We keep losing small-drone customers because nobody sells them a stabilised 4K camera they can actually lift. I want a three-axis camera gimbal, complete with its video electronics, that hangs under a small multirotor. Plan on 1,500 a year. It sells as a premium payload, so grams and picture quality come before cost.

Keep it under 90 g and inside 60 × 60 mm in plan and 75 mm high with the camera level. It has to pan 160° each way, roll 60° each way, and look 105° up and 145° down, all at 200°/s. The rotors shake the airframe from about 80 Hz upwards, and that mustn't reach the picture. It works from −20 to 50 °C. People will poke it: it should survive 20 N on the camera from any side, and 0.4 N·m when someone turns a joint by hand against its end. No cables outside, they snag.

The aircraft gives you four M2 screws on a rectangle 46.6 mm across and 28 mm fore and aft, with an open bay between and above them. Supply is 10 to 26.4 V; stay at 4.5 W on average and 18 W at worst. Customers' leads have 1.0 mm pitch SH plugs: power with five contacts, Ethernet four, two serial and one USB with three each, S.BUS two. Add micro HDMI and a microSD slot, nothing on the front. Some customers bolt a cooler on top, with four M1.6 screws on a 25.5 mm square. The imaging side is settled: a 1/2.8-inch 4K sensor and an M12 × 0.5 lens, 6 mm, f/1.0.

The designer's answer:

**What the picture and the poking finger ask**

The sensor is about 5.6 mm wide with 3840 pixels, so behind a 6 mm lens one pixel is 5.6/3840/6 rad = 0.014°. Any play in a drive shows. The other hard case is 20 N on a camera that hangs well below its first bearing. The motors only have to hold a balanced head and turn it quickly.

**Layout**

| Choice | Taken | Alternative, and why it loses |
|---|---|---|
| Aircraft mount | Two 1.5 mm rails, with the electronics box in the bay above | One plate: 51 × 48 × 1.5 mm of aluminium is 10 g before its motor opening |
| Drive | Direct, one motor per axis | Geared servo: half a degree of backlash is some 35 pixels |
| Camera support | Fork with motor and idler | One-sided arm: the pitch motor's weight hangs on one side of the roll axis, with no second pod opposite to balance it |
| Cables | Through hollow shafts | Slip ring: the limited travel doesn't need one |
| Roll axis | Rises 20° to the rear | Level: looking 145° down, the line of sight comes within 35° of the hub. With the slope it stays 55° away at both ends |

From the top the chain is box, yaw motor, arm, roll motor, fork, pitch motor, camera. The roll, pitch and optical axes meet in one point. The yaw axis stands 6.5 mm behind it, so that the roll motor balances the camera.

**Keeping the rotors out of the picture**

The box rests on four silicone dampers, each a hollow shell of about 1.2 N/mm (estimate). With 78 g on them the bounce is √(4 × 1200/0.078)/2π = 39.5 Hz. At 80 Hz, 1/(2² − 1), or a third, of the shake gets through, and less above that.

**One motor, three times**

All joints use the same 12-slot motor, rated 6 mN·m with a 15 mN·m peak.

- Holding: about 36 g beyond the roll motor, 1.1 mm off its axis, takes 0.036 × 9.81 × 1.1 = 0.4 mN·m.
- Leaning: what hangs on the yaw motor has its weight within about 1 mm of the axis (estimate). However far the aircraft tips, that takes at most 0.05 × 9.81 × 1 = 0.5 mN·m.
- Starting: about 50 g, nearly all of it within 25 mm of the yaw axis, brought to 200°/s in 0.05 s, takes 0.05 × 0.025² × 70 = 2.2 mN·m.
- Speed: 6 mN·m costs 0.9 W in 12 Ω, or 0.27 A, which gives 0.022 V·s. At 3.5 rad/s the motor generates 0.08 V of the 8 V available.

Cable twist adds to these torques and has to be measured.

**Bearings settle the joint's length**

Each motor runs on two 5 × 9 × 3 mm bearings with a static rating of about 168 N. In pitch their centres are 3.5 mm apart. Yaw and roll need more. With the yaw joint on its stop, a sideways push on the lens acts 34.2 mm from the front roll bearing; with the pitch joint on its stop, a push on the lens acts up to 37.7 mm from the lower yaw bearing. A spacing of 3.5 mm would give 20 × (34.2 + 3.5)/3.5 = 215 N and 20 × (37.7 + 3.5)/3.5 = 235 N, which may dent the races. Yaw and roll therefore share a carrier and shaft that are 2 mm longer, with the bearings 5.5 mm apart: 20 × (34.2 + 5.5)/5.5 = 144 N in roll and 20 × (37.7 + 5.5)/5.5 = 157 N in yaw.

A wave washer under a threaded collar takes out the play. The collar also carries the ring magnet that the angle sensor reads from the side, which leaves the shaft's Ø3.6 mm bore free for cables.

**Stops**

In yaw and roll a tooth on the rotor cup runs in an arc groove; in pitch an M2 screw runs in an arc slot. Each stops about 3° past the range. At 0.4 N·m the tooth takes 400/9.1 = 44 N over about 1.7 mm², or 26 MPa in shear; 7075-T6 stands about 330 MPa.

**Electronics, heat and focus**

Three boards are stacked in the box: motor control, ports with supplies, and video. A fuse, a reverse-polarity switch and a 33 V clamp protect converters that stand 38 V. Three motors at peak take 3 × 5.3 = 15.9 W. With the processor's 2 W and the sensor's 0.3 W that passes 18 W, so the controller limits their sum.

The processor gives its heat to the ribbed lid through a pad: 2 W × 1.1 mm/(6 W/mK × 81 mm²) = 4.5 K. Getting it into the air is harder. The box has about 50 cm², and 4.5 W in still air at 10 W/m²K means some 90 K. It needs the rotors' wash or the cooler.

At f/1.0 the focus tolerance is only about ±2.9 µm. The lens holder is aluminium like the barrel; the estimated drift is 2.4 µm in 40 K.

**Materials and processes at 1,500 a year**

| Pieces | Material | Process | What it asks of the shape |
|---|---|---|---|
| Box, lid, cradle, camera shell | Aluminium 6061-T6 | Milled, anodised | Corners rounded for the cutter, thin walls |
| Yaw arm, fork | Aluminium 7075-T6 | Milled, anodised | Cable channels open to one side, then covered |
| Yaw flange, lens bezel | Aluminium 6061-T6 | Turned; flange also milled | Round seats cut together |
| Carriers, hollow shafts | Aluminium 7075-T6 | Turned, then milled | Holes and windows along the axis |
| Idler shaft; collars; board spacers | Stainless 303; brass C360; 6061-T6 | Turned | Short, open bores |
| Rails, fork covers, pitch bracket | Aluminium 5052-H32 | Laser-cut | Flat |
| Yaw cap, hub cap | PC-ABS | Injection moulded | Even walls, two-part tool |
| Three motor caps | PA6 | Injection moulded | Slides for the snap hooks |
| Dampers | Silicone | Pressed in a mould | Stretch off the core |
| Boards | FR4 | Machine placement | Parts clear of screws |

Motors, bearings, magnets, washers, lens, holder, connectors, liners and screws are bought.

**Getting cables through three joints**

A 1.2 mm micro-coaxial bundle and a 0.7 mm sensor harness run from the box through the yaw shaft, arm, roll shaft, right fork bar and idler shaft to the camera. The pitch motor's 1 mm harness takes the left bar. The plugs pass endwise through the shafts, and polyimide liners keep the wires off the metal.

**Assembly and service**

1. Make up each motor on its carrier, with bearings and encoder board.
2. Fit the roll shaft to the fork, lay the cables, and close the hub and ducts.
3. Slide in the empty cradle, fit pitch motor and idler, then build up and focus the camera inside it.
4. Join fork to arm and arm to box, each with washer and collar.
5. Stack the boards, put the lid on and screw it from below, and pull in dampers and rails.

The motor caps snap off with a nail. The collars have a weak thread lock, so a joint can be opened again.

**Check against the brief**

- Mass under 90 g: met by estimate. The pieces add up to about 80 g, 11 g over my own 69 g budget.
- Size: met against 60 × 60 × 75 mm, at 51.2 mm over the rail ears, 51.2 mm fore and aft and 67.9 mm high, camera level. A rolled head dips lower, so the landing gear must leave room.
- Travel: met, with stops at 163° in yaw, 63° in roll, 108° up and 148° down; the cables' life in that twist is to be tested.
- 200°/s: met by calculation; cable drag to be tested.
- Vibration from 80 Hz: not shown, as a third still passes the dampers there. How far that turns the camera, against 0.014° a pixel, has to be worked out, then tested.
- 20 N on the camera: met by calculation for the bearings with a push on the lens, at most 157 N against about 168 N; just missed at the camera's rear edge. With the pitch joint on its upward stop, a push from behind there acts 42.7 mm below the lower yaw bearing: 20 × (42.7 + 5.5)/5.5 = 175 N. Yaw bearings 6 mm apart would bring that to 20 × (42.7 + 6)/6 = 162 N. The cover glass is in doubt: a fingertip touching 6 mm of its middle bends it to about 6 × 3.1/0.5² = 74 MPa, where plain glass can break, so it must be toughened or thicker. The dampers' grip is to be tested: a sideways push low on the camera tilts the box and pulls two of them with about 20 × 48/40/2 = 12 N each. At 1.2 N/mm that means 10 mm of stretch over a 3.8 mm gap, so they may pull out. The box needs catches on the rails, which the model lacks.
- 0.4 N·m on a stop: met by calculation for the teeth; the pitch screw, at 400/7.2 = 56 N, is to be tested.
- No cables outside: met.
- Aircraft, cooler and card interfaces: met, with M2 holes at 46.6 × 28 mm, M1.6 threads on a 25.5 mm square and a microSD slot. Micro HDMI: met by a type D socket; the front is free. Lens: met for the thread, but the drawn barrel opens only 5.2 mm where f/1.0 needs 6 mm, and must be corrected from its maker's drawing. Plugs: met for SH plugs without ears, missed for those with ears; do all your customers' leads have the first kind, or must the box's openings be widened?
- 10 to 26.4 V: met by the parts' ratings. 4.5 W mean and the 18 W limit: to be tested.
- −20 to 50 °C: missed in still air, at the hot end by the sum above and on milder days by the pauses named below; in the rotors' wash, and for focus, to be tested. The same 90 K lets the box burn a finger even on a mild day. So while the control board's inertial sensor feels no rotors, the controller must switch motors and video off before the box reaches the burn threshold of ISO 13732-1, and the camera pause until it has cooled; this isn't in the design yet. May it pause like that? The switching temperature is to be set by test.
- Cost: not costed.

Openings for plugs with ears aren't in the model: their width has to come from the plug's drawing, and the ports may have to move apart. Nor are yaw bearings 6 mm apart, which would raise the box by about 0.5 mm.

Other trade-offs: there is no brake, so the head goes limp without power. There are no seals beyond the bearing shields, so this isn't a rain camera. The processor's and image sensor's pad layouts need their makers' data before boards are ordered.

design.py (build123d, millimetres) builds the pieces and their assembly, and ends with product, the parts list, where each made piece names the folder of its shop programs. Its other words: bodies: what moves as one, the first standing still; joins: how the copies of a body hold; joints: a tree, each at 0 in the pose drawn; stops: copies that meet at the end of a range; cables: drawn only; order: each copy with the way it comes from, and how far; show: about six seconds of the product at work; stands: false if it is held, hung or bolted down; mounted: what a wall, door or bench holds; yearly: how many are made in a year; spec: the ratings, loads, sizes and flows of such a product; drives: what moves each axis; tools: tool points with their payload; tolerances: datums, sizes and fits that matter, by piece. Part 1 of 2:

FILE: design.py
"""Miniature three-axis gimbal camera for small drones: rails, dampers, electronics box, yaw arm, fork, camera."""
import math

from build123d import *


# ---- Axes. Heights count from the underside of the pods.
HEAD_Z = 10  # where the roll, pitch and optical axes meet
HEAD_Y = -6.5  # that point lies ahead of the yaw axis
ROLL_SLOPE = 20  # the roll axis rises to the rear
YAW_TRAVEL, ROLL_TRAVEL, PITCH_UP, PITCH_DOWN = 160, 60, 105, 145
OVERRUN, STOP_PLAY = 3, 2  # degrees from the end of a range to its hard stop, and of these in the pitch slot's side play
YAW_AT, ROLL_AT, PITCH_AT = 39, 19.7, 10.8  # floor of each rotor cup along its axis

# ---- Precision screws M1.4, cross recessed
THREAD, THREAD_PITCH, CORE, CLEAR = 1.4, 0.3, 1.1, 1.6
HEAD_D, HEAD_H, HEAD_SEAT = 2.5, 0.5, 2.8
TINY_SCREW, SHORT_SCREW, MIDDLE_SCREW, LID_SCREW_L, LONG_SCREW = 2, 2.5, 3, 6, 12
TAP_RUNOUT = 0.7  # drilled under a blind thread
LEAD_IN = 0.3
GLUE_PLAY = 0.04  # on the diameter of a bonded seat
MOULD_PLAY, LASER_PLAY = 0.1, 0.15  # on each side of a moulded or laser-cut piece

# ---- One motor for all three joints; heights count from the floor of its rotor cup
STATOR_D, STATOR_BORE, SLOTS = 14.5, 9.8, 12
STACK_LOW, STACK_TOP, END_TURNS = 0.9, 4.6, 0.7
YOKE_D, TOOTH_W, SHOE_T, SLOT_MOUTH, COIL_W, COIL_IN = 11, 1.1, 0.25, 0.6, 2.8, 5.55
ROTOR_D, ROTOR_WALL, ROTOR_H = 17, 0.6, 5
POLES, MAGNET_ARC, MAGNET_H, AIR_GAP = 14, 21, 4, 0.2
BEARING, IDLER_BEARING = (5, 9, 3), (6, 10, 3)  # MR95ZZ and MR106ZZ: bore, outside, width
BEARING_AT = (0.2, 3.7)
LONG_RISE = 2  # a push on the lens strains yaw and roll most, so their upper bearings, plates and encoders lie this much higher
RING_T, SHOULDER_D = 0.45, 8.3
CARRIER_D, PLATE_LOW, PLATE_TOP, STATOR_SEAT_D, PILOT_PLAY = 17.6, 5.5, 6.7, 10.4, 0.03
CARRIER_WINDOW = (6.6, 1.3, 180, 60)  # under the encoder board's vias, and for the motor's leads: radius, half width, middle, half angle
CARRIER_HOLE_D, CARRIER_HOLE_ANGLES = 2.6, (-28, 0, 28)  # they save weight
SHAFT_BORE, SHAFT_TOP, SHAFT_PITCH, SHAFT_THREAD, LINER_T = 3.6, 8.25, 0.35, 2, 0.1  # M5 x 0.35 for the collar
SHAFT_SHOULDER_D, SHAFT_FLANGE_D, SHAFT_FLANGE_T, SHAFT_SCREW = 5.8, 13.6, 0.9, (1.9, 4.6)
CUP_SKIN = 0.6  # between a cup's floor and the cable slot under it
SLIP, RETAINED_PLAY = 0.01, 0.02  # the last is filled with retaining compound
WASHER_D, WASHER_H, WASHER_FREE_H, WASHER_T = 6.1, 0.15, 0.3, 0.1
COLLAR_D, COLLAR_FLANGE_D, COLLAR_FLANGE_H, COLLAR_SLOT = 6, 6.6, 0.2, (1, 0.4)
RING_MAGNET_D = 8  # 14 to 34 mT at the angle sensor, whose trim and table the controller writes
MOUNT_R, MOUNT_ANGLES, MOUNT_T, LUG_W, WINDOW_R = 6.5, (60, -60), 0.8, 3.2, 8.45
TOOTH_R, TOOTH_ARC, TOOTH_TOP, TOOTH_CORNER = 9.4, 8, 5.3, 0.35  # stop tooth on a cup's rim, with square ends
GROOVE_R, GROOVE_H, GROOVE_CORNER = 9.55, 1.1, 0.5  # and the groove that it runs in

# ---- Housings of the joints
HOUSING_R, HOUSING_END_R = 10, 9.75
CAP_R, CAP_T, CAP_EDGE, CAP_TAIL_W, CAP_TAIL = 9, 1.1, 0.6, 10.2, 15
TAIL_ROOM_W, TAIL_ROOM, WIRE_WAY_W = 9.4, 14.2, 3  # under a cap
CAP_LIP_W, CAP_LIP_H, CAP_LIP_ROOT, CAP_RECESS = 0.6, 0.5, 0.15, 0.15
CAP_SCREW_R, CAP_RIB_W, CAP_RIB_ROOT = 5.6, 1, 0.3
CLIP_W, CLIP_BARB, CLIP_SLOPE = 3, 0.3, 35  # a motor cap has a hook in front and two spring fingers at its tail
HOOK_LEDGE, HOOK_H, HOOK_T = 0.3, 0.95, 0.8
FINGER_LEDGE, FINGER_H, FINGER_PRELOAD = 0.55, 1.25, 0.08
FINGER_FOOT, FINGER_ROOT, FINGER_SLOT, FINGER_GAP = 9.8, 12.4, 0.35, 0.6
CLIP_GROOVE_DEPTH, CLIP_GROOVE_H, CLIP_CUTTER_R, CLIP_GROOVE_ARC = 0.45, 1, 3, 11
PRY_W, PRY_DEPTH, PRY_AT = 3, 0.6, 11  # a notch under the tail's edge, for a nail

# ---- Electronics box and lid
BOX_Z, SEAM_Z, LID_EDGE_Z, LID_Z, RIB_Z, POST_Z = 46.2, 59.3, 63.6, 64.8, 65.7, 67.9
BOX_X, BOX_CORNER, WALL = 16.3, 2.3, 0.8
BOX_Y, OVERHANG = 18.5, 3
BELLY_IN, TAB_Z, TAB_T, TAB_R, TAB_FRONT_X, TAB_SIDE_Y = 2.9, 47.8, 1.3, 3.9, 10.9, 12.5
BROW_LOW_Z, BROW_TOP_Z = 56.4, 58.6
FLOOR_Z, SUMP_Z, SUMP, MOTOR_BOSS_R, MOTOR_BOSS_Z = 47.9, 47, (13.5, 15.7), 10.4, 49.2
LID_SCREW_FRONT, LID_SCREW_REAR = (13.3, -15.8), (13.7, 15.8)  # they differ, so that the lid seats one way round only
LID_SCREW_SEAT_Z, COLUMN = 55.7, (11.3, 13.8)
SPIGOT_D, SPIGOT_H, LID_THREAD = 2.6, 0.5, 3.5
LID_IN_X, LID_IN_Y, LID_TOP_CORNER = 3.2, 2.2, 1
CEILING_Z, VAULT_Z, VAULT_X, HEAT_BOSS = 63.3, 64, (11.2, 13), 11
RIBS, RIB_PITCH, RIB_W, GUSSET = 7, 3.1, 0.8, 4
POST_D, POST_SPAN, POST_THREAD, POST_CORE, POST_DEPTH = 2.8, 25.5, 1.6, 1.25, 3  # M1.6 for the cooler
FLANGE_D, FLANGE_LOW, FLANGE_TOP, RING_LOW = 23, 6.4, 7.15, 4.4
FLANGE_SPIGOT_D, FLANGE_WEB_TOP = 19.2, 9.3

# ---- Dampers and rails
DAMPER_FRONT, DAMPER_REAR = (20.3, -20.3), (19.4, 20.3)
DAMPER_D, DAMPER_WAIST_D, DAMPER_TIP_D, DAMPER_FOOT, DAMPER_RIM, DAMPER_CONE = 6.4, 4.1, 2.9, 1.4, 0.4, 2
DAMPER_NECK_D, DAMPER_BORE, DAMPER_HOLLOW_D, DAMPER_SHOULDER = 3.4, 2.4, 5.2, 0.2  # a shell of 1.2 N/mm; the gimbal bounces at 40 Hz
RAIL_Z, RAIL_T, EAR_X, EAR_R = 42.5, 1.5, 23.3, 2.3
RAIL_W, EAR_Y, EAR_HOLE = 3.8, 14, 2.4  # M2 to the aircraft

# ---- Yaw arm; u runs back along the roll axis, w up across it
CUP_LOW, CUP_TOP, YAW_CAP_T, YAW_CAP_R, YAW_CAP_END_R = -3.1, 4, 1.2, 8.95, 8.05
ARM_W, ARM_FRONT_U, ARM_CREASE_W, ARM_BLEND = 12.2, 24.1, 14.4, 5
ARM_BACK_U, ARM_KNEE_W, ARM_LEAN, ARM_TOP = 31.5, 15.6, 20, 3.2
TONGUE_W, TONGUE_T, TONGUE_END_W, TONGUE_R = 10.2, 1, 11.5, 1.1
YAW_CAP_SCREW = (4.4, 4.2)  # a driver reaches it between camera and fork
TONGUE_RELIEF = (1.6, 1.5, 0.65)  # width, length and depth
CUP_SLOT_SPAN, CUP_SLOT_R = (-8.3, 10.5), 3.1
CHANNEL_W, CHANNEL_SPAN, ARM_SKIN = 6.4, (12.3, 21.2), 1.1

# ---- Fork
HUB_FRONT_U, HUB_BACK_U, HUB_CAP_T, HUB_CAP_END_R, FORK_EDGE = 16.6, 23.9, 1.1, 7.95, 0.6
FORK_X, FORK_IN_X, FORK_H, FORK_CORNER_U, FORK_BACK_U, FORK_SWEEP, FORK_T = 19.3, 15.5, 11.8, 15.3, 21.2, 35, 3.4
LEFT_SEAM_X, RIGHT_SEAM_X, SEAM_GAP, POD_END_R, POD_BLEND = 13, 16, 0.2, 9.55, 4
HUB_SLOT, WING, WING_T = (21.2, 6.2), (22.6, 7.6), 1
DUCT_W, DUCT_TOP, DUCT_U, DUCT_START_X, DUCT_END = 1.5, 1.3, 18.4, 9.8, (17.2, 13.6)
COVER_W, COVER_T = 2.2, 0.5
ROTOR_PASS_D, WIRE_WAY_X = 17.3, 16.5
BRACKET_EAR, BRACKET_EAR_R, BRACKET_BRIDGE = (2.55, 10.6), 1.3, 1.2
IDLER_BORE, IDLER_SEAT_D, IDLER_FLANGE_D, IDLER_FLANGE_T, IDLER_SCREW_R = 4.8, 6.2, 11.2, 0.6, 4.3
STOP_R, STOP_ANGLE = 7.2, 210
STOP_THREAD, STOP_PITCH, STOP_CORE, STOP_HEAD, STOP_SCREW = 2, 0.4, 1.6, (3, 0.6), 3  # precision screw M2

# ---- Cradle and camera
CUBE, SHELL_W, POD_CONE_X, POD_INNER_R, CHEEK_Y = 19, 18.9, 11, 8.5, 0.5
NOSE_Y, NOSE_R, NOSE_SLOPE, NOSE_CORNER, FACET_Y = -12.6, 8.35, 32, 4.2, -2.5
BEZEL_D, BEZEL_BORE, BEZEL_Y, BEZEL_T, BEZEL_LIP = 15.8, 12.3, -12.8, 1.4, 0.5
BACK_Y, BACK_T, CABLE_BORE, STOP_SLOT_W, STOP_SLOT_H = 9.5, 1.8, 9, 2.4, 1.6
SHELL_WALL, SHELL_SCREW, SHELL_BOSS, SHELL_ROOM_Y, SHELL_STEP_Y, SHELL_MOUTH_D = 0.8, 7.8, 6.3, -10.6, 0, 14.6
SHELL_THREAD, CABLE_SLOT_W, SHELL_LOBE, SHELL_LOBE_R = 2.7, 4.4, 6.1, 2.05  # the last two: half width and corner of the room beside the lens
IMU_POCKET_DEPTH, IMU_LAND, IMU_POCKET_R = 0.9, 1.7, 2.05  # under the inertial board's vias
SENSOR_Y, SENSOR_POST, SENSOR_POST_D, SENSOR_THREAD = 3.5, (4.2, 6.9), 2.4, 2.3
GLASS_D, GLASS_T = 13.4, 0.5
LENS_D, LENS_STEPS, LENS_PUPIL = 14, (9.6, 8), 5.2
LENS_THREAD, LENS_Y, LENS_HEAD_Y, LENS_END_Y = 12, -11, -5.1, 0.9  # M12 x 0.5 mount, 0.4 of focus each way
HOLDER_D, HOLDER_Y, HOLDER_BASE, HOLDER_BASE_Y, FILTER = 13.4, -2.5, (13.6, 10.9), 1.3, (8, 8, 0.3)
IMAGE_SENSOR = (12, 9.3, 0.9)

# ---- Boards, each seen from its parts' side
BOARD_T, STACK_Z, STACK_GAP, STACK_SCREW, STACK_BOSS_R = 0.8, 50.7, 3.5, (13.1, 11.4), 1.6
SPACER_D, SPACER_NOSE_D, SPACER_NOSE_H, SPACER_HOLE_D = 3, 2.3, 0.6, 2.4
STACK_THREAD, BOARD_GAP, CONTROL_HOLE_D, PORTS_HOLE_D, YAW_HOLE_D, YAW_HOLE = 3.1, 0.3, 6, 5, 2.6, (-5.3, 3)
ENCODER_R, ENCODER_END_X = (4.3, 8.3), 1.1
ENCODER_SCREW, ENCODER_SOCKET, ENCODER_CHIP, MOTOR_PADS = (6, 95), (6, 145), (6.27, 220), (7.15, (178, 188, 198))  # radius and angle
SENSOR_BOARD_W, SENSOR_NOTCH, SENSOR_SOCKET = 16.8, (7.4, 4.4), (3.6, 0, 90)
IMU_BOARD, IMU_SCREWS, IMU_SOCKET = (16, 10.4), ((-6, 3.2), (6, -3.2)), (-0.4, -2.4, 0)
CONTROL_SOCKETS = {"yaw": (-7.2, -2.4, 90), "roll": (6.8, -0.9, 270), "pitch": (-3, 6.8, 180), "camera": (3.3, 6.8, 0)}
LOWER_STACK_PLUG, UPPER_STACK_PLUG, VIDEO_SOCKET = (0, 13, 0), (0, -13.8, 0), (0, -7.5, 0)
PROCESSOR, PROCESSOR_AT, PAD_T, PAD_FREE_T = (11, 11, 1.2), (-4.6, -3), 1.1, 1.5
HARNESS_SOCKET, GYRO_SOCKET, COAX_SOCKET, STACK_SOCKET = (6.4, 2.6), (4.8, 2.6), (8, 2.6), (7.2, 3.8)
COAX_LOOP = (4.3, 0.9, 3.8)  # centre and radius of the coaxial bundle's slack, under the port board
PLUG_INSET = 0.3  # a plug is narrower than its socket, and goes endwise through the hollow shafts
PORT_H, PORT_DEPTH, PORT_PLAY, PORT_SETBACK = 2.9, 4.3, 0.2, 0.5  # JST SH, side entry, 1.0 pitch, for plugs without ears
PORTS = {"Power": (5, 180, -4.4), "Ethernet": (4, 180, 4.6), "Serial 1": (3, 270, -6.3), "Serial 2": (3, 270, 0.6),
         "S.BUS": (2, 270, 6.9), "USB": (3, 90, 5.6)}  # contacts, which wall (0 is the front), place along it
HDMI, HDMI_ALONG, HDMI_OVERHANG = (6.5, 7.5, 2.9), -4.5, 0.9  # HDMI type D; it reaches into the wall, so that a plug goes right home
CARD_SOCKET, CARD_SLOT, CARD_X, CARD_SETBACK = (12, 11.4, 1.4), (12.6, 1.6), -1, 0.7  # microSD, 15 x 11 x 1, at the back

# ---- Worked out from the sizes above
BOARD_X, BOARD_Y = BOX_X - WALL - BOARD_GAP, BOX_Y - WALL - BOARD_GAP
CONTROL_Z, PORTS_Z, VIDEO_Z = (STACK_Z + n * (BOARD_T + STACK_GAP) for n in range(3))
PROCESSOR_TOP_Z = VIDEO_Z + BOARD_T + PROCESSOR[2]
CARD_Z = VIDEO_Z + BOARD_T + CARD_SOCKET[2] / 2
LID_FRONT = -BOX_Y - OVERHANG
WASHER_AT = BEARING_AT[1] + BEARING[2]
COLLAR_AT = WASHER_AT + WASHER_H
MAGNET_AT = COLLAR_AT + COLLAR_FLANGE_H
POD_FLOOR_X = PITCH_AT + PLATE_TOP
IDLER_FACE_X = RIGHT_SEAM_X - SEAM_GAP / 2
IDLER_TIP = IDLER_FACE_X - IDLER_BEARING[2] - 0.2 - POD_FLOOR_X
CRADLE_Y = BACK_Y - BACK_T
HUB_FACE_R = HOUSING_END_R - FORK_EDGE
YAW_PLATE_TOP = ROLL_PLATE_TOP = PLATE_TOP + LONG_RISE
LOW, HIGH = (Align.CENTER, Align.CENTER, Align.MIN), (Align.CENTER, Align.CENTER, Align.MAX)


def polar(radius, angle):
    return radius * math.cos(math.radians(angle)), radius * math.sin(math.radians(angle))


def tan(angle):
    return math.tan(math.radians(angle))


def corners(x, y):
    return [(sx * x, sy * y) for sx in (-1, 1) for sy in (-1, 1)]


def both_sides(*spots):
    return [(side * x, y) for x, y in spots for side in (-1, 1)]


MOUNT_SPOTS = [polar(MOUNT_R, angle) for angle in MOUNT_ANGLES]
DAMPER_SPOTS, LID_SPOTS = both_sides(DAMPER_FRONT, DAMPER_REAR), both_sides(LID_SCREW_FRONT, LID_SCREW_REAR)
YAW_CAP_SPOTS, HUB_CAP_SPOTS = both_sides(YAW_CAP_SCREW), [(0, CAP_SCREW_R), (0, -CAP_SCREW_R)]
SHAFT_SPOTS, YAW_SHAFT_SPOTS = corners(*SHAFT_SCREW), corners(*SHAFT_SCREW[::-1])  # beside the cable slot under each cup
ENCODER_SPOTS = [polar(ENCODER_SCREW[0], side * ENCODER_SCREW[1]) for side in (1, -1)]
STOP_SPOT, IDLER_SPOTS = polar(STOP_R, STOP_ANGLE), both_sides((IDLER_SCREW_R, 0))
CARRIER_HOLES = [polar(CARRIER_WINDOW[0], angle) for angle in CARRIER_HOLE_ANGLES]

# A motor's frame has z along its shaft, from the rotor cup to the encoder, and y where its cables leave.
BOX_LEVEL, LID_LEVEL = Plane.XY.offset(-BOX_Z), Plane.XY.offset(-SEAM_Z)  # height 0, seen from box and lid
BOX_MOTOR = BOX_LEVEL.offset(YAW_AT)
FORK_HUB = Plane((0, ROLL_AT, 0), x_dir=(-1, 0, 0), z_dir=(0, 1, 0))
FORK_LEFT = Plane((-PITCH_AT, 0, 0), x_dir=(0, 0, 1), z_dir=(-1, 0, 0))
FORK_RIGHT = Plane((PITCH_AT, 0, 0), x_dir=(0, 0, -1), z_dir=(1, 0, 0))
ARM_HEAD = Pos(0, HEAD_Y, HEAD_Z - YAW_AT) * Rot(ROLL_SLOPE, 0, 0)  # the fork, seen from the arm
ARM_MOTOR = Plane(ARM_HEAD * FORK_HUB.location)
FACING = Plane.XZ  # z toward the lens, for the camera's boards and optics


# ---- Features and sketches that several pieces share
def polygon(points, plane=Plane.XY):
    with BuildSketch(plane) as sketch:
        Polygon(*points, align=None)
    return sketch.sketch


def turn(points, frame=Plane.XY, mode=Mode.ADD):
    """Revolves a half section of (radius, height) about the frame's z."""
    section = polygon(points, Plane(frame.origin, x_dir=frame.x_dir, z_dir=-frame.y_dir))
    revolve(section, Axis(frame.origin, frame.z_dir), mode=mode)


def prism(sketch, low, high, frame=Plane.XY, mode=Mode.ADD):
    """Extrudes a flat sketch between two heights of the frame."""
    extrude(frame.offset(low).location * sketch, high - low, dir=frame.z_dir, mode=mode)


def pocket(sketch, low, high, frame=Plane.XY):
    prism(sketch, low, high, frame, Mode.SUBTRACT)


def discs(diameter, spots=((0, 0),)):
    with BuildSketch() as sketch:
        with Locations(*spots):
            Circle(diameter / 2)
    return sketch.sketch


def oblong(width, length, centre=(0, 0), radius=0):
    with BuildSketch() as sketch:
        with Locations(centre):
            RectangleRounded(width, length, radius) if radius else Rectangle(width, length)
    return sketch.sketch


def seat(diameter, floor, mouth, frame=Plane.XY, lead_in=LEAD_IN):
    """A round seat with a lead-in chamfer at its mouth."""
    r, way = diameter / 2, math.copysign(1, mouth - floor)
    turn([(0, floor), (r, floor), (r, mouth - way * lead_in), (r + lead_in, mouth), (0, mouth)], frame, Mode.SUBTRACT)


def blind_threads(spots, mouth, depth, frame=Plane.XY, d=THREAD, core=CORE):
    """Tapped holes from the height of their mouth; a negative depth goes down."""
    for diameter, reach in ((d, depth), (core, depth + math.copysign(TAP_RUNOUT, depth))):
        pocket(discs(diameter, spots), *sorted((mouth, mouth + reach)), frame)


def octagon(half_width, front, back, corner):
    x = half_width
    return polygon([(corner - x, front), (x - corner, front), (x, front + corner), (x, back - corner),
                    (x - corner, back), (corner - x, back), (-x, back - corner), (-x, front + corner)])


def cross(half_x, half_y, notch_x, notch_y, outer_r, inner_r, front=None):
    """A rectangle whose corners are notched, for screw columns."""
    front = -half_y if front is None else front
    with BuildSketch() as sketch:
        Rectangle(2 * half_x, 2 * notch_y)
        with Locations((0, (half_y + front) / 2)):
            Rectangle(2 * notch_x, half_y - front)
        inner = [v for v in sketch.vertices() if abs(abs(v.X) - notch_x) + abs(abs(v.Y) - notch_y) < 1e-6]
        outer = [v for v in sketch.vertices() if v not in inner]
        fillet(outer, outer_r)
        fillet([v for v in sketch.vertices() if abs(abs(v.X) - notch_x) + abs(abs(v.Y) - notch_y) < 1e-6], inner_r)
    return sketch.sketch


def keyhole(radius, width, length, blend, end_r=0):
    """A disc with a tail toward +y."""
    with BuildSketch() as sketch:
        Circle(radius)
        Rectangle(width, length, align=(Align.CENTER, Align.MIN))
        fillet([v for v in sketch.vertices() if 0 < v.Y < radius], blend)
        if end_r:
            fillet(sketch.vertices().group_by(Axis.Y)[-1], end_r)
    return sketch.sketch


def arc_slot(radius, half_width, middle, half_angle):
    with BuildSketch() as sketch:
        for start in (middle - half_angle, middle):
            SlotArc(Edge.make_three_point_arc(*(polar(radius, start + half_angle * k / 2) for k in range(3))), 2 * half_width)
    return sketch.sketch


def sector(inner, outer, half_angle, corner):
    """A piece of a ring about +y, with radial ends and round outer corners."""
    with BuildSketch() as sketch:
        with BuildLine():
            arcs = [CenterArc((0, 0), radius, 90 - half_angle, 2 * half_angle) for radius in (inner, outer)]
            for end in (0, 1):
                Line(arcs[0] @ end, arcs[1] @ end)
        make_face()
        fillet([v for v in sketch.vertices() if math.hypot(v.X, v.Y) > (inner + outer) / 2], corner)
    return sketch.sketch


def stop_tooth():
    return sector((ROTOR_D + GLUE_PLAY) / 2 + 0.2, TOOTH_R, TOOTH_ARC, TOOTH_CORNER)


def stop_groove(travel):
    return sector(ROTOR_D / 2, GROOVE_R, travel + OVERRUN + TOOTH_ARC, GROOVE_CORNER)


def motor_window():
    """The opening behind a motor, with two lugs for its screws."""
    with BuildSketch() as sketch:
        Circle(WINDOW_R)
        for angle in MOUNT_ANGLES:
            with Locations(polar(MOUNT_R + 2, angle)):
                SlotCenterToCenter(4, LUG_W, rotation=angle, mode=Mode.SUBTRACT)
        fillet([v for v in sketch.vertices() if abs(v.Y) > 0.5 and abs(math.hypot(v.X, v.Y) - WINDOW_R) < 1e-4], 1.05)
    return sketch.sketch


def cap_room(shrink=0):
    return keyhole(CARRIER_D / 2 - shrink, TAIL_ROOM_W - 2 * shrink, TAIL_ROOM - shrink, 2 + shrink, 1.6 - shrink)


def clip_grooves(face, frame, side):
    """A disc cutter's grooves for the hook and the fingers of a cap that lies on that face, and a pry notch on one side."""
    r = CLIP_CUTTER_R
    front = arc_slot(CARRIER_D / 2 + CLIP_GROOVE_DEPTH - r, r, 270, CLIP_GROOVE_ARC)
    with BuildSketch() as tail:
        with Locations((0, TAIL_ROOM + CLIP_GROOVE_DEPTH - r)):
            SlotCenterToCenter(CLIP_W + 2 * MOULD_PLAY, 2 * r)
    for groove, ledge in ((front, HOOK_LEDGE), (tail.sketch, FINGER_LEDGE)):
        pocket(groove, face - ledge - CLIP_GROOVE_H, face - ledge, frame)
    pocket(oblong(CAP_R, PRY_W, (side * CAP_R / 2, PRY_AT)), face - PRY_DEPTH, face, frame)


def wire_way(start):
    return oblong(WIRE_WAY_W, TAIL_ROOM - start, (0, (TAIL_ROOM + start) / 2), 1.1)


def rotor_cup(rim, frame):
    """Seats for a rotor ring and for the flange of its shaft."""
    seat(ROTOR_D + GLUE_PLAY, 0, rim, frame, 0.2)
    seat(SHAFT_FLANGE_D, -SHAFT_FLANGE_T, 0, frame, 0.15)


def on_wall(wall, along, height, setback=0):
    """A connector's place at the edge of a stacked board; its mouth looks toward its own -y."""
    reach = BOARD_X if wall % 180 else BOARD_Y
    return Pos(0, 0, height) * Rot(0, 0, wall) * Pos(along, setback - reach, 0)


# ---- Rails and dampers
def make_damper_rail():
    with BuildPart() as rail:
        with BuildSketch():
            SlotCenterPoint([(a + b) / 2 for a, b in zip(DAMPER_FRONT, DAMPER_REAR)], DAMPER_REAR, RAIL_W)
            for (x, y), ear_y in ((DAMPER_FRONT, -EAR_Y), (DAMPER_REAR, EAR_Y)):
                with Locations((x, y)):
                    Circle(TAB_R)
                with Locations((EAR_X, ear_y)):
                    Circle(EAR_R)
                web = ((x + TAB_R - EAR_R - 0.2, y), (EAR_X, ear_y), (x, ear_y / 2))
                for a, b in zip(web, web[1:]):
                    SlotCenterPoint([(p + q) / 2 for p, q in zip(a, b)], b, 2 * EAR_R - 0.2)
        extrude(amount=RAIL_T)
        pocket(discs(DAMPER_NECK_D, (DAMPER_FRONT, DAMPER_REAR)), 0, RAIL_T)
        pocket(discs(EAR_HOLE, ((EAR_X, -EAR_Y), (EAR_X, EAR_Y))), 0, RAIL_T)
    return rail.part


def damper_hollow():
    """Half section of the room inside a damper."""
    low, high, top = RAIL_T, TAB_Z - RAIL_Z, TAB_Z - RAIL_Z + TAB_T + DAMPER_RIM + DAMPER_CONE
    r = DAMPER_BORE / 2
    with BuildSketch(Plane.XZ) as sketch:
        with BuildLine():
            ends = (r, high - DAMPER_SHOULDER), (r, low + DAMPER_SHOULDER)
            Polyline(ends[1], (r, -DAMPER_FOOT), (0, -DAMPER_FOOT), (0, top - 1), (r * 0.7, top - 1), (r, high + TAB_T), ends[0])
            ThreePointArc(ends[0], (DAMPER_HOLLOW_D / 2, (low + high) / 2), ends[1])
        make_face()
    return sketch.sketch


def make_damper():
    low, high = RAIL_T, TAB_Z - RAIL_Z
    head, r, neck, waist = high + TAB_T, DAMPER_D / 2, DAMPER_NECK_D / 2, DAMPER_WAIST_D / 2
    top = head + DAMPER_RIM + DAMPER_CONE
    with BuildPart() as damper:
        with BuildSketch(Plane.XZ):
            with BuildLine():
                Polyline((waist, low), (neck, low), (neck, 0), (r, 0), (r, -DAMPER_FOOT), (0, -DAMPER_FOOT), (0, top),
                         (DAMPER_TIP_D / 2, top), (r, head + DAMPER_RIM), (r, head), (neck, head), (neck, high), (waist, high))
                ThreePointArc((waist, high), (r, (low + high) / 2), (waist, low))
            make_face()
        revolve(axis=Axis.Z)
        revolve(damper_hollow(), Axis.Z, mode=Mode.SUBTRACT)
    return damper.part


# ---- Electronics box
def tab_outline(spot):
    """A wedge from the box's corner to the eye of a damper."""
    (x, y), sx, sy = spot, math.copysign(1, spot[0]), math.copysign(1, spot[1])
    roots = [(sx * TAB_FRONT_X, sy * BOX_Y), (sx * BOX_X, sy * TAB_SIDE_Y)]
    touches = []
    for (px, py), side in zip(roots, (1, -1)):
        angle = math.atan2(py - y, px - x) - side * sx * sy * math.acos(TAB_R / math.hypot(px - x, py - y))
        touches.append((x + TAB_R * math.cos(angle), y + TAB_R * math.sin(angle)))
    with BuildSketch() as sketch:
        with BuildLine():
            Polyline(touches[0], *roots, touches[1])
            ThreePointArc(touches[1], (x + sx * TAB_R * 0.6, y + sy * TAB_R * 0.8), touches[0])
        make_face()
    return sketch.sketch


def box_room(front=None):
    return cross(BOX_X - WALL, BOX_Y - WALL, *COLUMN, 1.55, 1.5, front)


def make_box():
    level, body = BOX_LEVEL, octagon(BOX_X, -BOX_Y, BOX_Y, BOX_CORNER)
    brow_end_z = BROW_LOW_Z - (BROW_TOP_Z - BROW_LOW_Z)
    with BuildPart() as box:
        prism(octagon(BOX_X, LID_FRONT, BOX_Y, BOX_CORNER), brow_end_z, SEAM_Z, level)
        brow = [(LID_FRONT, BROW_TOP_Z - BOX_Z), (OVERHANG - BOX_Y, brow_end_z - BOX_Z), (LID_FRONT, brow_end_z - BOX_Z)]
        pocket(polygon(brow), -BOX_X, BOX_X, Plane.YZ)
        prism(body, TAB_Z, SEAM_Z, level)
        loft([octagon(BOX_X - BELLY_IN, BELLY_IN - BOX_Y, BOX_Y - BELLY_IN, BOX_CORNER), Pos(0, 0, TAB_Z - BOX_Z) * body])
        for spot in DAMPER_SPOTS:
            prism(tab_outline(spot), TAB_Z, TAB_Z + TAB_T, level)
        pocket(discs(DAMPER_NECK_D, DAMPER_SPOTS), TAB_Z, TAB_Z + TAB_T, level)
        # room for the boards, and lower down between their bosses
        pocket(box_room(), STACK_Z, SEAM_Z, level)
        boss_corner = [size - STACK_BOSS_R for size in STACK_SCREW]
        pocket(cross(BOX_X - WALL, BOX_Y - WALL, COLUMN[0], boss_corner[1], 1.55, 1.5), FLOOR_Z, STACK_Z, level)
        for half_x, half_y in ((SUMP[0], boss_corner[1]), (COLUMN[0], SUMP[1])):
            pocket(oblong(2 * half_x, 2 * half_y, radius=1.55), SUMP_Z, FLOOR_Z, level)
        blind_threads(corners(*STACK_SCREW), STACK_Z, -STACK_THREAD, level)
        # seat of the yaw motor
        prism(discs(2 * MOTOR_BOSS_R), SUMP_Z, MOTOR_BOSS_Z, level)
        seat(FLANGE_SPIGOT_D, FLANGE_WEB_TOP, BOX_Z - YAW_AT, BOX_MOTOR, 0.2)
        pocket(motor_window(), BOX_Z, MOTOR_BOSS_Z, level)
        pocket(discs(CLEAR, MOUNT_SPOTS), BOX_Z, MOTOR_BOSS_Z, level)
        # the lid's screws go in from below
        pocket(discs(CLEAR, LID_SPOTS), BOX_Z, SEAM_Z, level)
        pocket(discs(HEAD_SEAT, LID_SPOTS), BOX_Z, LID_SCREW_SEAT_Z, level)
        pocket(discs(SPIGOT_D + 0.2, LID_SPOTS), SEAM_Z - SPIGOT_H - 0.2, SEAM_Z, level)
        # the ports open under the seam
        openings = [(pins + 2, wall, along, PORTS_Z + BOARD_T) for pins, wall, along in PORTS.values()]
        for width, wall, along, sill in openings + [(HDMI[0], 90, HDMI_ALONG, VIDEO_Z - HDMI[2])]:
            with Locations(on_wall(wall, along, sill - PORT_PLAY - BOX_Z)):
                Box(width + 2 * PORT_PLAY, 4 * WALL, SEAM_Z - BOX_Z, align=LOW, mode=Mode.SUBTRACT)
    return box.part


def make_lid():
    level, body = LID_LEVEL, octagon(BOX_X, LID_FRONT, BOX_Y, BOX_CORNER)
    front, back, rise = LID_FRONT + LID_IN_Y, BOX_Y - LID_IN_Y, RIB_Z - LID_Z
    posts, outer_rib = corners(POST_SPAN / 2, POST_SPAN / 2), (RIBS - 1) / 2 * RIB_PITCH
    with BuildPart() as lid:
        prism(body, SEAM_Z, LID_EDGE_Z, level)
        loft([Pos(0, 0, LID_EDGE_Z - SEAM_Z) * body, Pos(0, 0, LID_Z - SEAM_Z) * octagon(BOX_X - LID_IN_X, front, back, LID_TOP_CORNER)])
        rib = polygon([(y, z - SEAM_Z) for y, z in ((front, LID_Z), (back, LID_Z), (back - rise, RIB_Z), (front + rise, RIB_Z))])
        for n in range(RIBS):
            x = n * RIB_PITCH - outer_rib
            prism(rib, x - RIB_W / 2, x + RIB_W / 2, Plane.YZ)
        for x, y in posts:
            root, tip = math.copysign(outer_rib, x), x + math.copysign(POST_D / 4, x)
            gusset = [(root, y - GUSSET * 0.6), (root, y + GUSSET * 0.6), (tip, y + POST_D * 0.4), (tip, y - POST_D * 0.4)]
            prism(polygon(gusset), LID_EDGE_Z, RIB_Z, level)
        prism(discs(POST_D, posts), LID_EDGE_Z, POST_Z, level)
        chamfer(lid.edges().group_by(Axis.Z)[-1], 0.2)
        blind_threads(posts, POST_Z, -POST_DEPTH, level, POST_THREAD, POST_CORE)
        # inside: a boss takes the processor's heat
        pocket(box_room(LID_FRONT + WALL + 0.3), SEAM_Z, CEILING_Z, level)
        pocket(cross(VAULT_X[1], back - 0.5, VAULT_X[0] - 0.3, VAULT_X[0] - 0.3, 1.05, 1, front + 0.5), CEILING_Z, VAULT_Z, level)
        prism(oblong(HEAT_BOSS - 2, HEAT_BOSS - 2, PROCESSOR_AT, 1), PROCESSOR_TOP_Z + PAD_T, VAULT_Z, level)
        prism(discs(SPIGOT_D, LID_SPOTS), SEAM_Z - SPIGOT_H, SEAM_Z, level)
        blind_threads(LID_SPOTS, SEAM_Z - SPIGOT_H, LID_THREAD, level)
        with BuildSketch(FACING.offset(-BOX_Y)):  # slot for the card
            with Locations((CARD_X, CARD_Z - SEAM_Z)):
                SlotOverall(*CARD_SLOT)
        extrude(amount=WALL, mode=Mode.SUBTRACT)
        pocket(oblong(4 * WALL, HDMI[0] + 2 * PORT_PLAY, (BOX_X, HDMI_ALONG)), 0, 2 * PORT_PLAY)  # over the video port
    return lid.part


def make_board_spacer():
    """Its nose is bonded in the board that it stands on."""
    bore, nose, body = CLEAR / 2, SPACER_NOSE_D / 2, SPACER_D / 2
    with BuildPart() as spacer:
        turn([(bore, -SPACER_NOSE_H), (nose - 0.1, -SPACER_NOSE_H), (nose, 0.1 - SPACER_NOSE_H), (nose, 0), (body, 0), (body, STACK_GAP), (bore, STACK_GAP)])
    return spacer.part


def make_thermal_pad():
    with BuildPart() as pad:
        Box(HEAT_BOSS - 1, HEAT_BOSS - 1, PAD_FREE_T, align=LOW)  # the lid squeezes it by a quarter
    return pad.part


# ---- The motors
def flange_section():
    bore, spigot = CARRIER_D / 2, (FLANGE_SPIGOT_D - PILOT_PLAY) / 2
    return [(bore, YAW_PLATE_TOP), (bore, RING_LOW + 0.2), (bore + 0.2, RING_LOW), (HOUSING_R, RING_LOW), (HOUSING_R, FLANGE_LOW),
            (FLANGE_D / 2, FLANGE_LOW), (FLANGE_D / 2, FLANGE_TOP), (spigot, FLANGE_TOP), (spigot, FLANGE_WEB_TOP - 0.2),
            (spigot - 0.2, FLANGE_WEB_TOP), (0, FLANGE_WEB_TOP), (0, YAW_PLATE_TOP)]


def make_yaw_flange():
    with BuildPart() as flange:
        turn(flange_section())
        pocket(motor_window(), YAW_PLATE_TOP, FLANGE_WEB_TOP)
        pocket(discs(CLEAR, MOUNT_SPOTS), YAW_PLATE_TOP, FLANGE_WEB_TOP)
        pocket(stop_groove(YAW_TRAVEL), RING_LOW, RING_LOW + GROOVE_H)
    return flange.part


def make_stator_carrier(rise=0):
    rim, tube, step, race, land = (CARRIER_D - PILOT_PLAY) / 2, (STATOR_BORE - GLUE_PLAY) / 2, STATOR_SEAT_D / 2, (BEARING[1] + RETAINED_PLAY) / 2, SHOULDER_D / 2
    low, high, under, top = BEARING_AT[0], BEARING_AT[1] + rise, PLATE_LOW + rise, PLATE_TOP + rise
    with BuildPart() as carrier:
        turn([(race + 0.1, low), (tube - 0.1, low), (tube, low + 0.1), (tube, STACK_TOP), (step, STACK_TOP), (step, under), (rim, under),
              (rim, top - 0.1), (rim - 0.1, top), (race + 0.15, top), (race, top - 0.15), (race, high), (land, high),
              (land, low + BEARING[2]), (race, low + BEARING[2]), (race, low + 0.1)])
        pocket(discs(THREAD, MOUNT_SPOTS + ENCODER_SPOTS), under, top)
        pocket(arc_slot(*CARRIER_WINDOW), under, top)
        pocket(discs(CARRIER_HOLE_D, CARRIER_HOLES), under, top)
    return carrier.part


def make_long_carrier():
    return make_stator_carrier(LONG_RISE)


def make_motor_shaft(rise=0):
    bore, journal, shoulder, flange = SHAFT_BORE / 2, (BEARING[0] - SLIP) / 2, SHAFT_SHOULDER_D / 2, (SHAFT_FLANGE_D - PILOT_PLAY) / 2
    low, top = -SHAFT_FLANGE_T, SHAFT_TOP + rise
    with BuildPart() as shaft:
        turn([(bore + 0.1, low), (flange - 0.1, low), (flange, low + 0.1), (flange, 0), (shoulder, 0), (shoulder, BEARING_AT[0]),
              (journal, BEARING_AT[0]), (journal, top - 0.2), (journal - 0.2, top), (bore + 0.1, top), (bore, top - 0.1), (bore, low + 0.1)])
        pocket(discs(CLEAR, SHAFT_SPOTS), low, 0)
        pocket(discs(HEAD_SEAT, SHAFT_SPOTS), -HEAD_H, 0)
    return shaft.part


def make_long_shaft():
    return make_motor_shaft(LONG_RISE)


def make_magnet_collar():
    """The nut that closes a joint. It is run down until the wave washer is flat, backed off a seventh of a turn, and locked with a weak compound."""
    bore, neck, flange, (slot_w, slot_h) = BEARING[0] / 2, (COLLAR_D - RETAINED_PLAY) / 2, COLLAR_FLANGE_D / 2, COLLAR_SLOT
    with BuildPart() as collar:
        turn([(bore, COLLAR_AT), (flange, COLLAR_AT), (flange, MAGNET_AT), (neck, MAGNET_AT), (neck, SHAFT_TOP - 0.1),
              (neck - 0.1, SHAFT_TOP), (bore, SHAFT_TOP)])
        pocket(oblong(COLLAR_FLANGE_D, slot_w), SHAFT_TOP - slot_h, SHAFT_TOP)  # for a pin key
    return collar.part


def make_idler_shaft():
    bore, journal, pilot, flange = IDLER_BORE / 2, (IDLER_BEARING[0] - RETAINED_PLAY) / 2, (IDLER_SEAT_D - PILOT_PLAY) / 2, IDLER_FLANGE_D / 2
    tip, wall, top = IDLER_TIP, IDLER_FACE_X + SEAM_GAP - POD_FLOOR_X, IDLER_FLANGE_T
    with BuildPart() as shaft:
        turn([(bore + 0.2, tip), (journal - 0.1, tip), (journal, tip + LEAD_IN), (journal, wall - 0.1), (pilot, wall + 0.1), (pilot, 0),
              (flange, 0), (flange, top), (bore + LEAD_IN, top), (bore, top - LEAD_IN), (bore, tip + 0.2)])
        pocket(discs(CLEAR, IDLER_SPOTS), 0, top)
    return shaft.part


def make_liner(hole, low, high):
    """A tube, bonded in a hollow shaft, that keeps the wires off the metal."""
    with BuildPart() as liner:
        prism(discs(hole - GLUE_PLAY) - discs(hole - GLUE_PLAY - 2 * LINER_T), low, high)
    return liner.part


def make_pitch_bracket():
    """It lies on the half of the carrier that the encoder board leaves free, and bridges the wire way."""
    (ear_x, ear_y), rim = BRACKET_EAR, CARRIER_D / 2 - 0.2
    with BuildPart() as bracket:
        with BuildSketch() as plate:
            add(keyhole(rim, 2 * (ear_x + BRACKET_EAR_R), ear_y + BRACKET_EAR_R, 2.2, 1))
            Circle(ENCODER_R[0] + 0.2, mode=Mode.SUBTRACT)
            with Locations((ENCODER_END_X + 0.4, rim)):
                Rectangle(2 * rim, 3 * rim, align=(Align.MAX, Align.MAX), mode=Mode.SUBTRACT)
            with Locations((0, rim + BRACKET_BRIDGE + 3)):
                SlotOverall(6, WIRE_WAY_W - 0.8, rotation=90, mode=Mode.SUBTRACT)
            fillet([v for v in plate.vertices() if 0 < v.X < ENCODER_END_X + 0.5 and v.Y < rim + 0.1], 0.5)
        extrude(amount=MOUNT_T)
        pocket(discs(CLEAR, MOUNT_SPOTS + both_sides(BRACKET_EAR)), 0, MOUNT_T)
    return bracket.part


def make_motor_stator():
    with BuildPart() as stack:
        with BuildSketch(Plane.XY.offset(STACK_LOW)):
            Circle(STATOR_D / 2)
            Circle(STATOR_D / 2 - SHOE_T, mode=Mode.SUBTRACT)
            with PolarLocations(STATOR_D / 2, SLOTS, start_angle=180 / SLOTS + 90):
                Rectangle(4 * SHOE_T, SLOT_MOUTH, mode=Mode.SUBTRACT)
            with PolarLocations((STATOR_D - SHOE_T) / 4, SLOTS, start_angle=90):
                Rectangle((STATOR_D - SHOE_T) / 2, TOOTH_W)
            Circle(YOKE_D / 2)
            Circle(STATOR_BORE / 2, mode=Mode.SUBTRACT)
        extrude(amount=STACK_TOP - STACK_LOW)
    return stack.part


def make_motor_winding():
    middle, iron = (STACK_LOW + STACK_TOP) / 2, STACK_TOP - STACK_LOW
    with BuildPart() as winding:
        for n in range(SLOTS):
            with BuildSketch(Plane((0, 0, middle), x_dir=(*polar(1, 360 * n / SLOTS), 0), z_dir=(*polar(1, 360 * n / SLOTS + 90), 0)).offset(COIL_IN)):
                RectangleRounded(COIL_W, iron + 2 * END_TURNS, END_TURNS)
                Rectangle(TOOTH_W, iron, mode=Mode.SUBTRACT)
            extrude(amount=STATOR_D / 2 - SHOE_T - 0.2 - COIL_IN)
        turn([(COIL_IN + 0.1, STACK_LOW - 0.5), (COIL_IN + 0.4, STACK_LOW - 0.5), (COIL_IN + 0.4, STACK_LOW - 0.2), (COIL_IN + 0.1, STACK_LOW - 0.2)])  # star point
    return winding.part


def make_motor_rotor():
    iron = ROTOR_D / 2 - ROTOR_WALL
    with BuildPart() as rotor:
        with BuildSketch(Plane.XY.offset((STACK_LOW + STACK_TOP - MAGNET_H) / 2)):
            Circle(iron + 0.1)
            Circle(STATOR_D / 2 + AIR_GAP, mode=Mode.SUBTRACT)
            with PolarLocations(iron, POLES):
                Rectangle(3, iron * math.radians(360 / POLES - MAGNET_ARC), mode=Mode.SUBTRACT)
        extrude(amount=MAGNET_H)
        turn([(iron, 0), (ROTOR_D / 2, 0), (ROTOR_D / 2, ROTOR_H), (iron, ROTOR_H)])
    return rotor.part


def make_inner_ring(bore, outside, width):
    with BuildPart() as ring:
        turn([(bore / 2, 0), (bore / 2 + RING_T, 0), (bore / 2 + RING_T, width), (bore / 2, width)])
    return ring.part


def make_outer_ring(bore, outside, width):
    inner, outer = bore / 2 + RING_T + 0.03, outside / 2 - RING_T
    with BuildPart() as ring:
        turn([(outer, 0), (outside / 2, 0), (outside / 2, width), (outer, width), (outer, width - 0.2), (inner, width - 0.2), (inner, 0.2), (outer, 0.2)])
    return ring.part


def make_wave_washer():
    """At its free height; the collar presses it to WASHER_H. A pull on the joint lays it flat at 4.6 N and 1350 MPa, from which it springs back."""
    wave = (WASHER_FREE_H - WASHER_T) / 2
    edges = [Edge.make_spline([(*polar(r, a), wave * (1 + math.cos(math.radians(3 * a)))) for a in range(0, 360, 15)], periodic=True)
             for r in (BEARING[0] / 2 + 0.05, WASHER_D / 2)]
    with BuildPart() as washer:
        extrude(Face.make_surface_from_curves(*edges), WASHER_T, dir=(0, 0, 1))
    return washer.part


def make_encoder_magnet():
    with BuildPart() as magnet:
        Cylinder(RING_MAGNET_D / 2, SHAFT_TOP - MAGNET_AT, align=LOW)
        Hole(COLLAR_D / 2)
    return magnet.part


def make_screw(length, d=THREAD, pitch=THREAD_PITCH, head=(HEAD_D, HEAD_H)):
    with BuildPart() as screw:
        Cylinder(head[0] / 2, head[1], align=LOW)
        fillet(screw.edges().group_by(Axis.Z)[-1], head[1] / 2)
        Cylinder(d / 2, length, align=HIGH)
        chamfer(screw.edges().group_by(Axis.Z)[0], pitch / 2)
        with Locations((0, 0, head[1])):
            for angle in (45, 135):
                Box(d, pitch, 0.8, rotation=(0, 0, angle), mode=Mode.SUBTRACT)
    return screw.part


# ---- Yaw arm
def arm_point(u, w):
    """A point given along and across the roll axis, as (y, z) of the arm."""
    spot = (ARM_HEAD * Pos(0, u, w)).position
    return spot.Y, spot.Z


def up_slope(point, z):
    """From a point of the arm's upper part along its slope to the height z."""
    return point[0] - (z - point[1]) * tan(ROLL_SLOPE + ARM_LEAN), z


def arm_front(depth=0):
    """The arm's front from the roll axis up to the yaw cup, or a line that much deeper in it."""
    crease = arm_point(ARM_FRONT_U + depth, ARM_CREASE_W + depth * tan(ARM_LEAN / 2))
    return [arm_point(ARM_FRONT_U + depth, 0), crease, up_slope(crease, CUP_LOW)]


def tongue_outline(play=0):
    """The arm's cover, seen along the roll axis."""
    return oblong(TONGUE_W + 2 * play, 20, (0, TONGUE_END_W - play + 10), TONGUE_R + play)


def make_yaw_arm():
    front, back = ARM_FRONT_U - ROLL_AT, ARM_BACK_U - ROLL_AT
    knee, inside = arm_point(ARM_BACK_U, ARM_KNEE_W), HOUSING_R / 2
    with BuildPart() as arm:
        side = arm_front() + [(inside, CUP_LOW), (inside, ARM_TOP), up_slope(knee, ARM_TOP), knee, arm_point(ARM_BACK_U, 0)]
        prism(polygon(side), -ARM_W / 2, ARM_W / 2, Plane.YZ)
        prism(keyhole(HOUSING_END_R - 0.1, ARM_W, ARM_CREASE_W, ARM_BLEND), front, back, ARM_MOTOR)
        turn([(0, CUP_LOW), (HOUSING_END_R, CUP_LOW), (HOUSING_R, CUP_TOP), (0, CUP_TOP)])
        turn([(0, front), (HOUSING_R, front), (HOUSING_END_R, back), (0, back)], ARM_MOTOR)
        # yaw rotor cup, with the stop tooth on its rim
        rotor_cup(CUP_TOP, Plane.XY)
        prism(stop_tooth(), CUP_TOP, TOOTH_TOP)
        start, end = CUP_SLOT_SPAN
        pocket(oblong(CHANNEL_W, end - start, (0, (start + end) / 2), CUP_SLOT_R), CUP_LOW, -CUP_SKIN)
        pocket(discs(THREAD, YAW_SHAFT_SPOTS + YAW_CAP_SPOTS), CUP_LOW, -SHAFT_FLANGE_T)
        # rebate for the cover, and the cable channel under it
        with BuildPart(mode=Mode.SUBTRACT):
            prism(polygon(arm_front(TONGUE_T) + arm_front(-1)[::-1]), -ARM_W / 2, ARM_W / 2, Plane.YZ)
            prism(tongue_outline(MOULD_PLAY), -ROLL_AT, back, ARM_MOTOR, Mode.INTERSECT)
        with BuildPart(mode=Mode.SUBTRACT):
            floor = arm_point(ARM_BACK_U - ARM_SKIN, ARM_KNEE_W)
            section = [arm_point(ARM_BACK_U - ARM_SKIN, 0), floor, up_slope(floor, 0), (inside, 0), (inside, HEAD_Z - YAW_AT)]
            prism(polygon(section), -CHANNEL_W / 2, CHANNEL_W / 2, Plane.YZ)
            low, high = CHANNEL_SPAN
            prism(oblong(CHANNEL_W, high - low, (0, (low + high) / 2), 1.55), 0, back, ARM_MOTOR, Mode.INTERSECT)
        # roll motor: pilot in front, lugs and room for the encoder behind
        seat(CARRIER_D, ROLL_PLATE_TOP, front, ARM_MOTOR, 0.2)
        pocket(stop_groove(ROLL_TRAVEL), front, front + GROOVE_H, ARM_MOTOR)
        pocket(motor_window(), ROLL_PLATE_TOP, back, ARM_MOTOR)
        pocket(cap_room(), ROLL_PLATE_TOP + MOUNT_T, back, ARM_MOTOR)
        pocket(wire_way(MOUNT_R), ROLL_PLATE_TOP, back, ARM_MOTOR)
        clip_grooves(back, ARM_MOTOR, 1)
        pocket(discs(CLEAR, MOUNT_SPOTS), ROLL_PLATE_TOP, back, ARM_MOTOR)
    return arm.part


def yaw_cap_inside():
    """The side of the yaw cap that lies on the arm, as (y, z)."""
    return arm_front(TONGUE_T) + [(-HOUSING_R, CUP_LOW)]


def yaw_cap_reliefs():
    """At the tongue's two bends its inner edges give way to the round corners that a mill leaves in the rebate."""
    (_, (crease_y, crease_z), (neck_y, _)), (width, length, depth) = arm_front(TONGUE_T), TONGUE_RELIEF
    neck = [(neck_y - length, CUP_LOW), (neck_y - length + 0.2, CUP_LOW - depth), up_slope((neck_y, CUP_LOW), CUP_LOW - depth), (neck_y, CUP_LOW)]
    crease = [up_slope((crease_y, crease_z), crease_z + depth), (crease_y - depth / 2, crease_z - depth / 4),
              (crease_y + length * tan(ROLL_SLOPE), crease_z - length), (crease_y, crease_z)]
    with BuildPart(mode=Mode.PRIVATE) as reliefs:
        for outline in (neck, crease):
            for start in (-TONGUE_W / 2, TONGUE_W / 2 - width):
                prism(polygon(outline), start, start + width, Plane.YZ)
    return reliefs.part

def make_yaw_cap():
    bottom, crease = CUP_LOW - YAW_CAP_T, arm_front()[1]
    with BuildPart() as cap:
        side = arm_front(TONGUE_T) + [(0, CUP_LOW), (0, bottom), up_slope(crease, bottom), crease, arm_front()[0]]
        prism(polygon(side), -TONGUE_W / 2, TONGUE_W / 2, Plane.YZ)
        prism(tongue_outline(), -ROLL_AT, ARM_BACK_U - ROLL_AT, ARM_MOTOR, Mode.INTERSECT)
        turn([(0, bottom), (YAW_CAP_END_R, bottom), (YAW_CAP_R, CUP_LOW), (0, CUP_LOW)])
        add(yaw_cap_reliefs(), mode=Mode.SUBTRACT)
        pocket(discs(CLEAR, YAW_CAP_SPOTS), bottom, CUP_LOW)
        pocket(discs(HEAD_SEAT, YAW_CAP_SPOTS), bottom, bottom + HEAD_H)
    return cap.part


def cap_recess():
    return cap_room(MOULD_PLAY + CAP_LIP_W)


def clip_section(wall, ledge, height, thickness, preload=0):
    """A clip at a wall that far from the axis. Its sloping shoulder wedges under the ledge and draws the cap down; below it lies the lead-in."""
    lip, slope = wall - MOULD_PLAY, tan(CLIP_SLOPE)
    return [(lip, 0), (lip, (MOULD_PLAY - preload) * slope - ledge), (wall + CLIP_BARB, -(CLIP_BARB + preload) * slope - ledge),
            (lip, -height), (lip - thickness, -height), (lip - thickness, 0)]


HOOK = clip_section(CARRIER_D / 2, HOOK_LEDGE, HOOK_H, HOOK_T)
FINGER_BARB = clip_section(TAIL_ROOM, FINGER_LEDGE, FINGER_H, CAP_LIP_W, FINGER_PRELOAD)


def beyond(y):
    """All of a cap's tail from y on."""
    return oblong(CAP_TAIL_W, CAP_TAIL, (0, y + CAP_TAIL / 2))


def make_motor_cap():
    """It is hooked in at the front and pressed down anywhere on its tail, where the slotted lip springs aside by itself."""
    with BuildPart() as cap:
        prism(keyhole(CAP_R, CAP_TAIL_W, CAP_TAIL, 3, 1.8), 0, CAP_T)
        chamfer(cap.faces().sort_by(Axis.Z)[-1].edges(), CAP_EDGE)
        # locating lip, fingers and hook
        prism(cap_room(MOULD_PLAY), -CAP_LIP_H, 0)
        prism(cap_room(MOULD_PLAY) & beyond(FINGER_FOOT), -FINGER_H, 0)
        pocket(cap_recess(), -FINGER_H, CAP_RECESS)
        fillet(cap.faces().filter_by(Plane.XY).sort_by(Axis.Z)[-2].edges(), CAP_LIP_ROOT)
        prism(polygon(FINGER_BARB), -CLIP_W / 2, CLIP_W / 2, Plane.YZ)
        pocket(beyond(FINGER_ROOT), -FINGER_SLOT, 0)
        pocket(oblong(FINGER_GAP, CAP_TAIL, (0, CAP_TAIL)), -FINGER_H, 0)
        with BuildPart():
            turn([(r, z or CAP_RECESS) for r, z in HOOK])
            prism(oblong(CLIP_W, CAP_R, (0, -CAP_R)), -HOOK_H, CAP_RECESS, mode=Mode.INTERSECT)
    return cap.part


# ---- Fork
def sweep_u(x, depth=0):
    """How far back the fork's slanted bar lies at x, that deep under its outer face."""
    return FORK_CORNER_U + (FORK_X - x) * tan(FORK_SWEEP) - depth / math.cos(math.radians(FORK_SWEEP))


def sweep_x(u, depth=0):
    return FORK_X - (u - sweep_u(FORK_X, depth)) / tan(FORK_SWEEP)


DUCT_PATH = [(DUCT_START_X, DUCT_U), (sweep_x(DUCT_U, FORK_T / 2), DUCT_U), (DUCT_END[0], sweep_u(DUCT_END[0], FORK_T / 2)), DUCT_END]


def duct_line(side=1):
    with BuildLine() as middle:
        FilletPolyline(*[(side * x, u) for x, u in DUCT_PATH], radius=1.3)
    return middle.wire()


def duct(width, side=1):
    middle = duct_line(side)
    with BuildSketch() as sketch:
        with BuildLine():
            add(middle)
            offset(amount=width / 2)
        make_face()
    return sketch.sketch


def hub_slot():
    with BuildSketch() as sketch:
        SlotOverall(*HUB_SLOT)
    return sketch.sketch


def pod_radius(x):
    """Both pods taper on one line from the cradle's cone to the fork's end."""
    return HOUSING_R - (HOUSING_R - POD_END_R) * (x - POD_CONE_X) / (FORK_X - POD_CONE_X)


def make_fork():
    half = [(sweep_x(HUB_FRONT_U, FORK_T), HUB_FRONT_U), (FORK_IN_X, sweep_u(FORK_IN_X, FORK_T)), (FORK_IN_X, 0),
            (FORK_X, 0), (FORK_X, FORK_CORNER_U), (sweep_x(FORK_BACK_U), FORK_BACK_U)]
    front, back, end = HUB_FRONT_U - ROLL_AT, HUB_BACK_U - ROLL_AT, FORK_X - PITCH_AT
    left, right = LEFT_SEAM_X + SEAM_GAP / 2, RIGHT_SEAM_X + SEAM_GAP / 2
    with BuildPart() as fork:
        prism(polygon(half + [(-x, u) for x, u in half[::-1]]), -FORK_H / 2, FORK_H / 2)
        top = fork.edges().group_by(Axis.Z)[-1]
        chamfer([e for e in top if abs(e.center().X) < FORK_IN_X + 0.1 and 1 < e.center().Y < HUB_FRONT_U + 0.1], FORK_EDGE)
        turn([(0, front), (HUB_FACE_R, front), (HOUSING_END_R, front + FORK_EDGE), (HOUSING_R, back), (0, back)], FORK_HUB)
        with BuildSketch(FORK_HUB.offset(front + FORK_EDGE)) as blend:
            Circle(HOUSING_END_R - 0.1)
            Rectangle(2 * sweep_x(FORK_BACK_U), FORK_H)
            fillet([v for v in blend.vertices() if abs(v.X) < HOUSING_END_R and abs(v.Y) > 1], 3)
        extrude(amount=FORK_BACK_U - HUB_FRONT_U - FORK_EDGE)
        for frame, face in ((FORK_LEFT, left), (FORK_RIGHT, right)):
            turn([(0, face - PITCH_AT), (pod_radius(face), face - PITCH_AT), (POD_END_R, end), (0, end)], frame)
            prism(keyhole(POD_END_R - 0.1, FORK_H, FORK_CORNER_U - 2, POD_BLEND), right - PITCH_AT, end, frame)
        relief = HOUSING_R + 0.8  # the cradle's deep pod turns here
        pocket(polygon([(right, -relief), (right, relief), (right - 1, relief + 1), (right - 1, -relief)]), -HOUSING_R, HOUSING_R)
        # roll rotor cup, with the stop tooth on its rim
        rotor_cup(back, FORK_HUB)
        prism(stop_tooth(), back, TOOTH_TOP, FORK_HUB)
        pocket(discs(THREAD, SHAFT_SPOTS + HUB_CAP_SPOTS), front, -SHAFT_FLANGE_T, FORK_HUB)
        # cable ways: across the hub, then under both bars
        pocket(hub_slot(), front, -CUP_SKIN, FORK_HUB)
        for side in (-1, 1):
            pocket(duct(DUCT_W, side), -HOUSING_R, DUCT_TOP)
            pocket(duct(COVER_W + 2 * LASER_PLAY, side), -HOUSING_R, COVER_T - FORK_H / 2)
        # pitch motor on the left, idler on the right
        for frame, downward in ((FORK_LEFT, -1), (FORK_RIGHT, 1)):
            pocket(cap_room(), PLATE_TOP, end, frame)
            pocket(wire_way(MOUNT_R), WIRE_WAY_X - PITCH_AT, end, frame)
            clip_grooves(end, frame, downward)
        pocket(discs(CARRIER_D), PLATE_LOW, PLATE_TOP, FORK_LEFT)
        pocket(discs(ROTOR_PASS_D), 0, PLATE_LOW, FORK_LEFT)
        pocket(discs(THREAD, both_sides(BRACKET_EAR)), FORK_IN_X - PITCH_AT, PLATE_TOP, FORK_LEFT)
        seat(IDLER_SEAT_D, right - PITCH_AT, PLATE_TOP, FORK_RIGHT, 0.15)
        pocket(discs(THREAD, IDLER_SPOTS), right - PITCH_AT, PLATE_TOP, FORK_RIGHT)
        pocket(discs(STOP_THREAD, [STOP_SPOT]), right - PITCH_AT, PLATE_TOP, FORK_RIGHT)
    return fork.part


def make_fork_cover():
    with BuildPart() as cover:
        prism(duct(COVER_W), 0, COVER_T)
    return cover.part
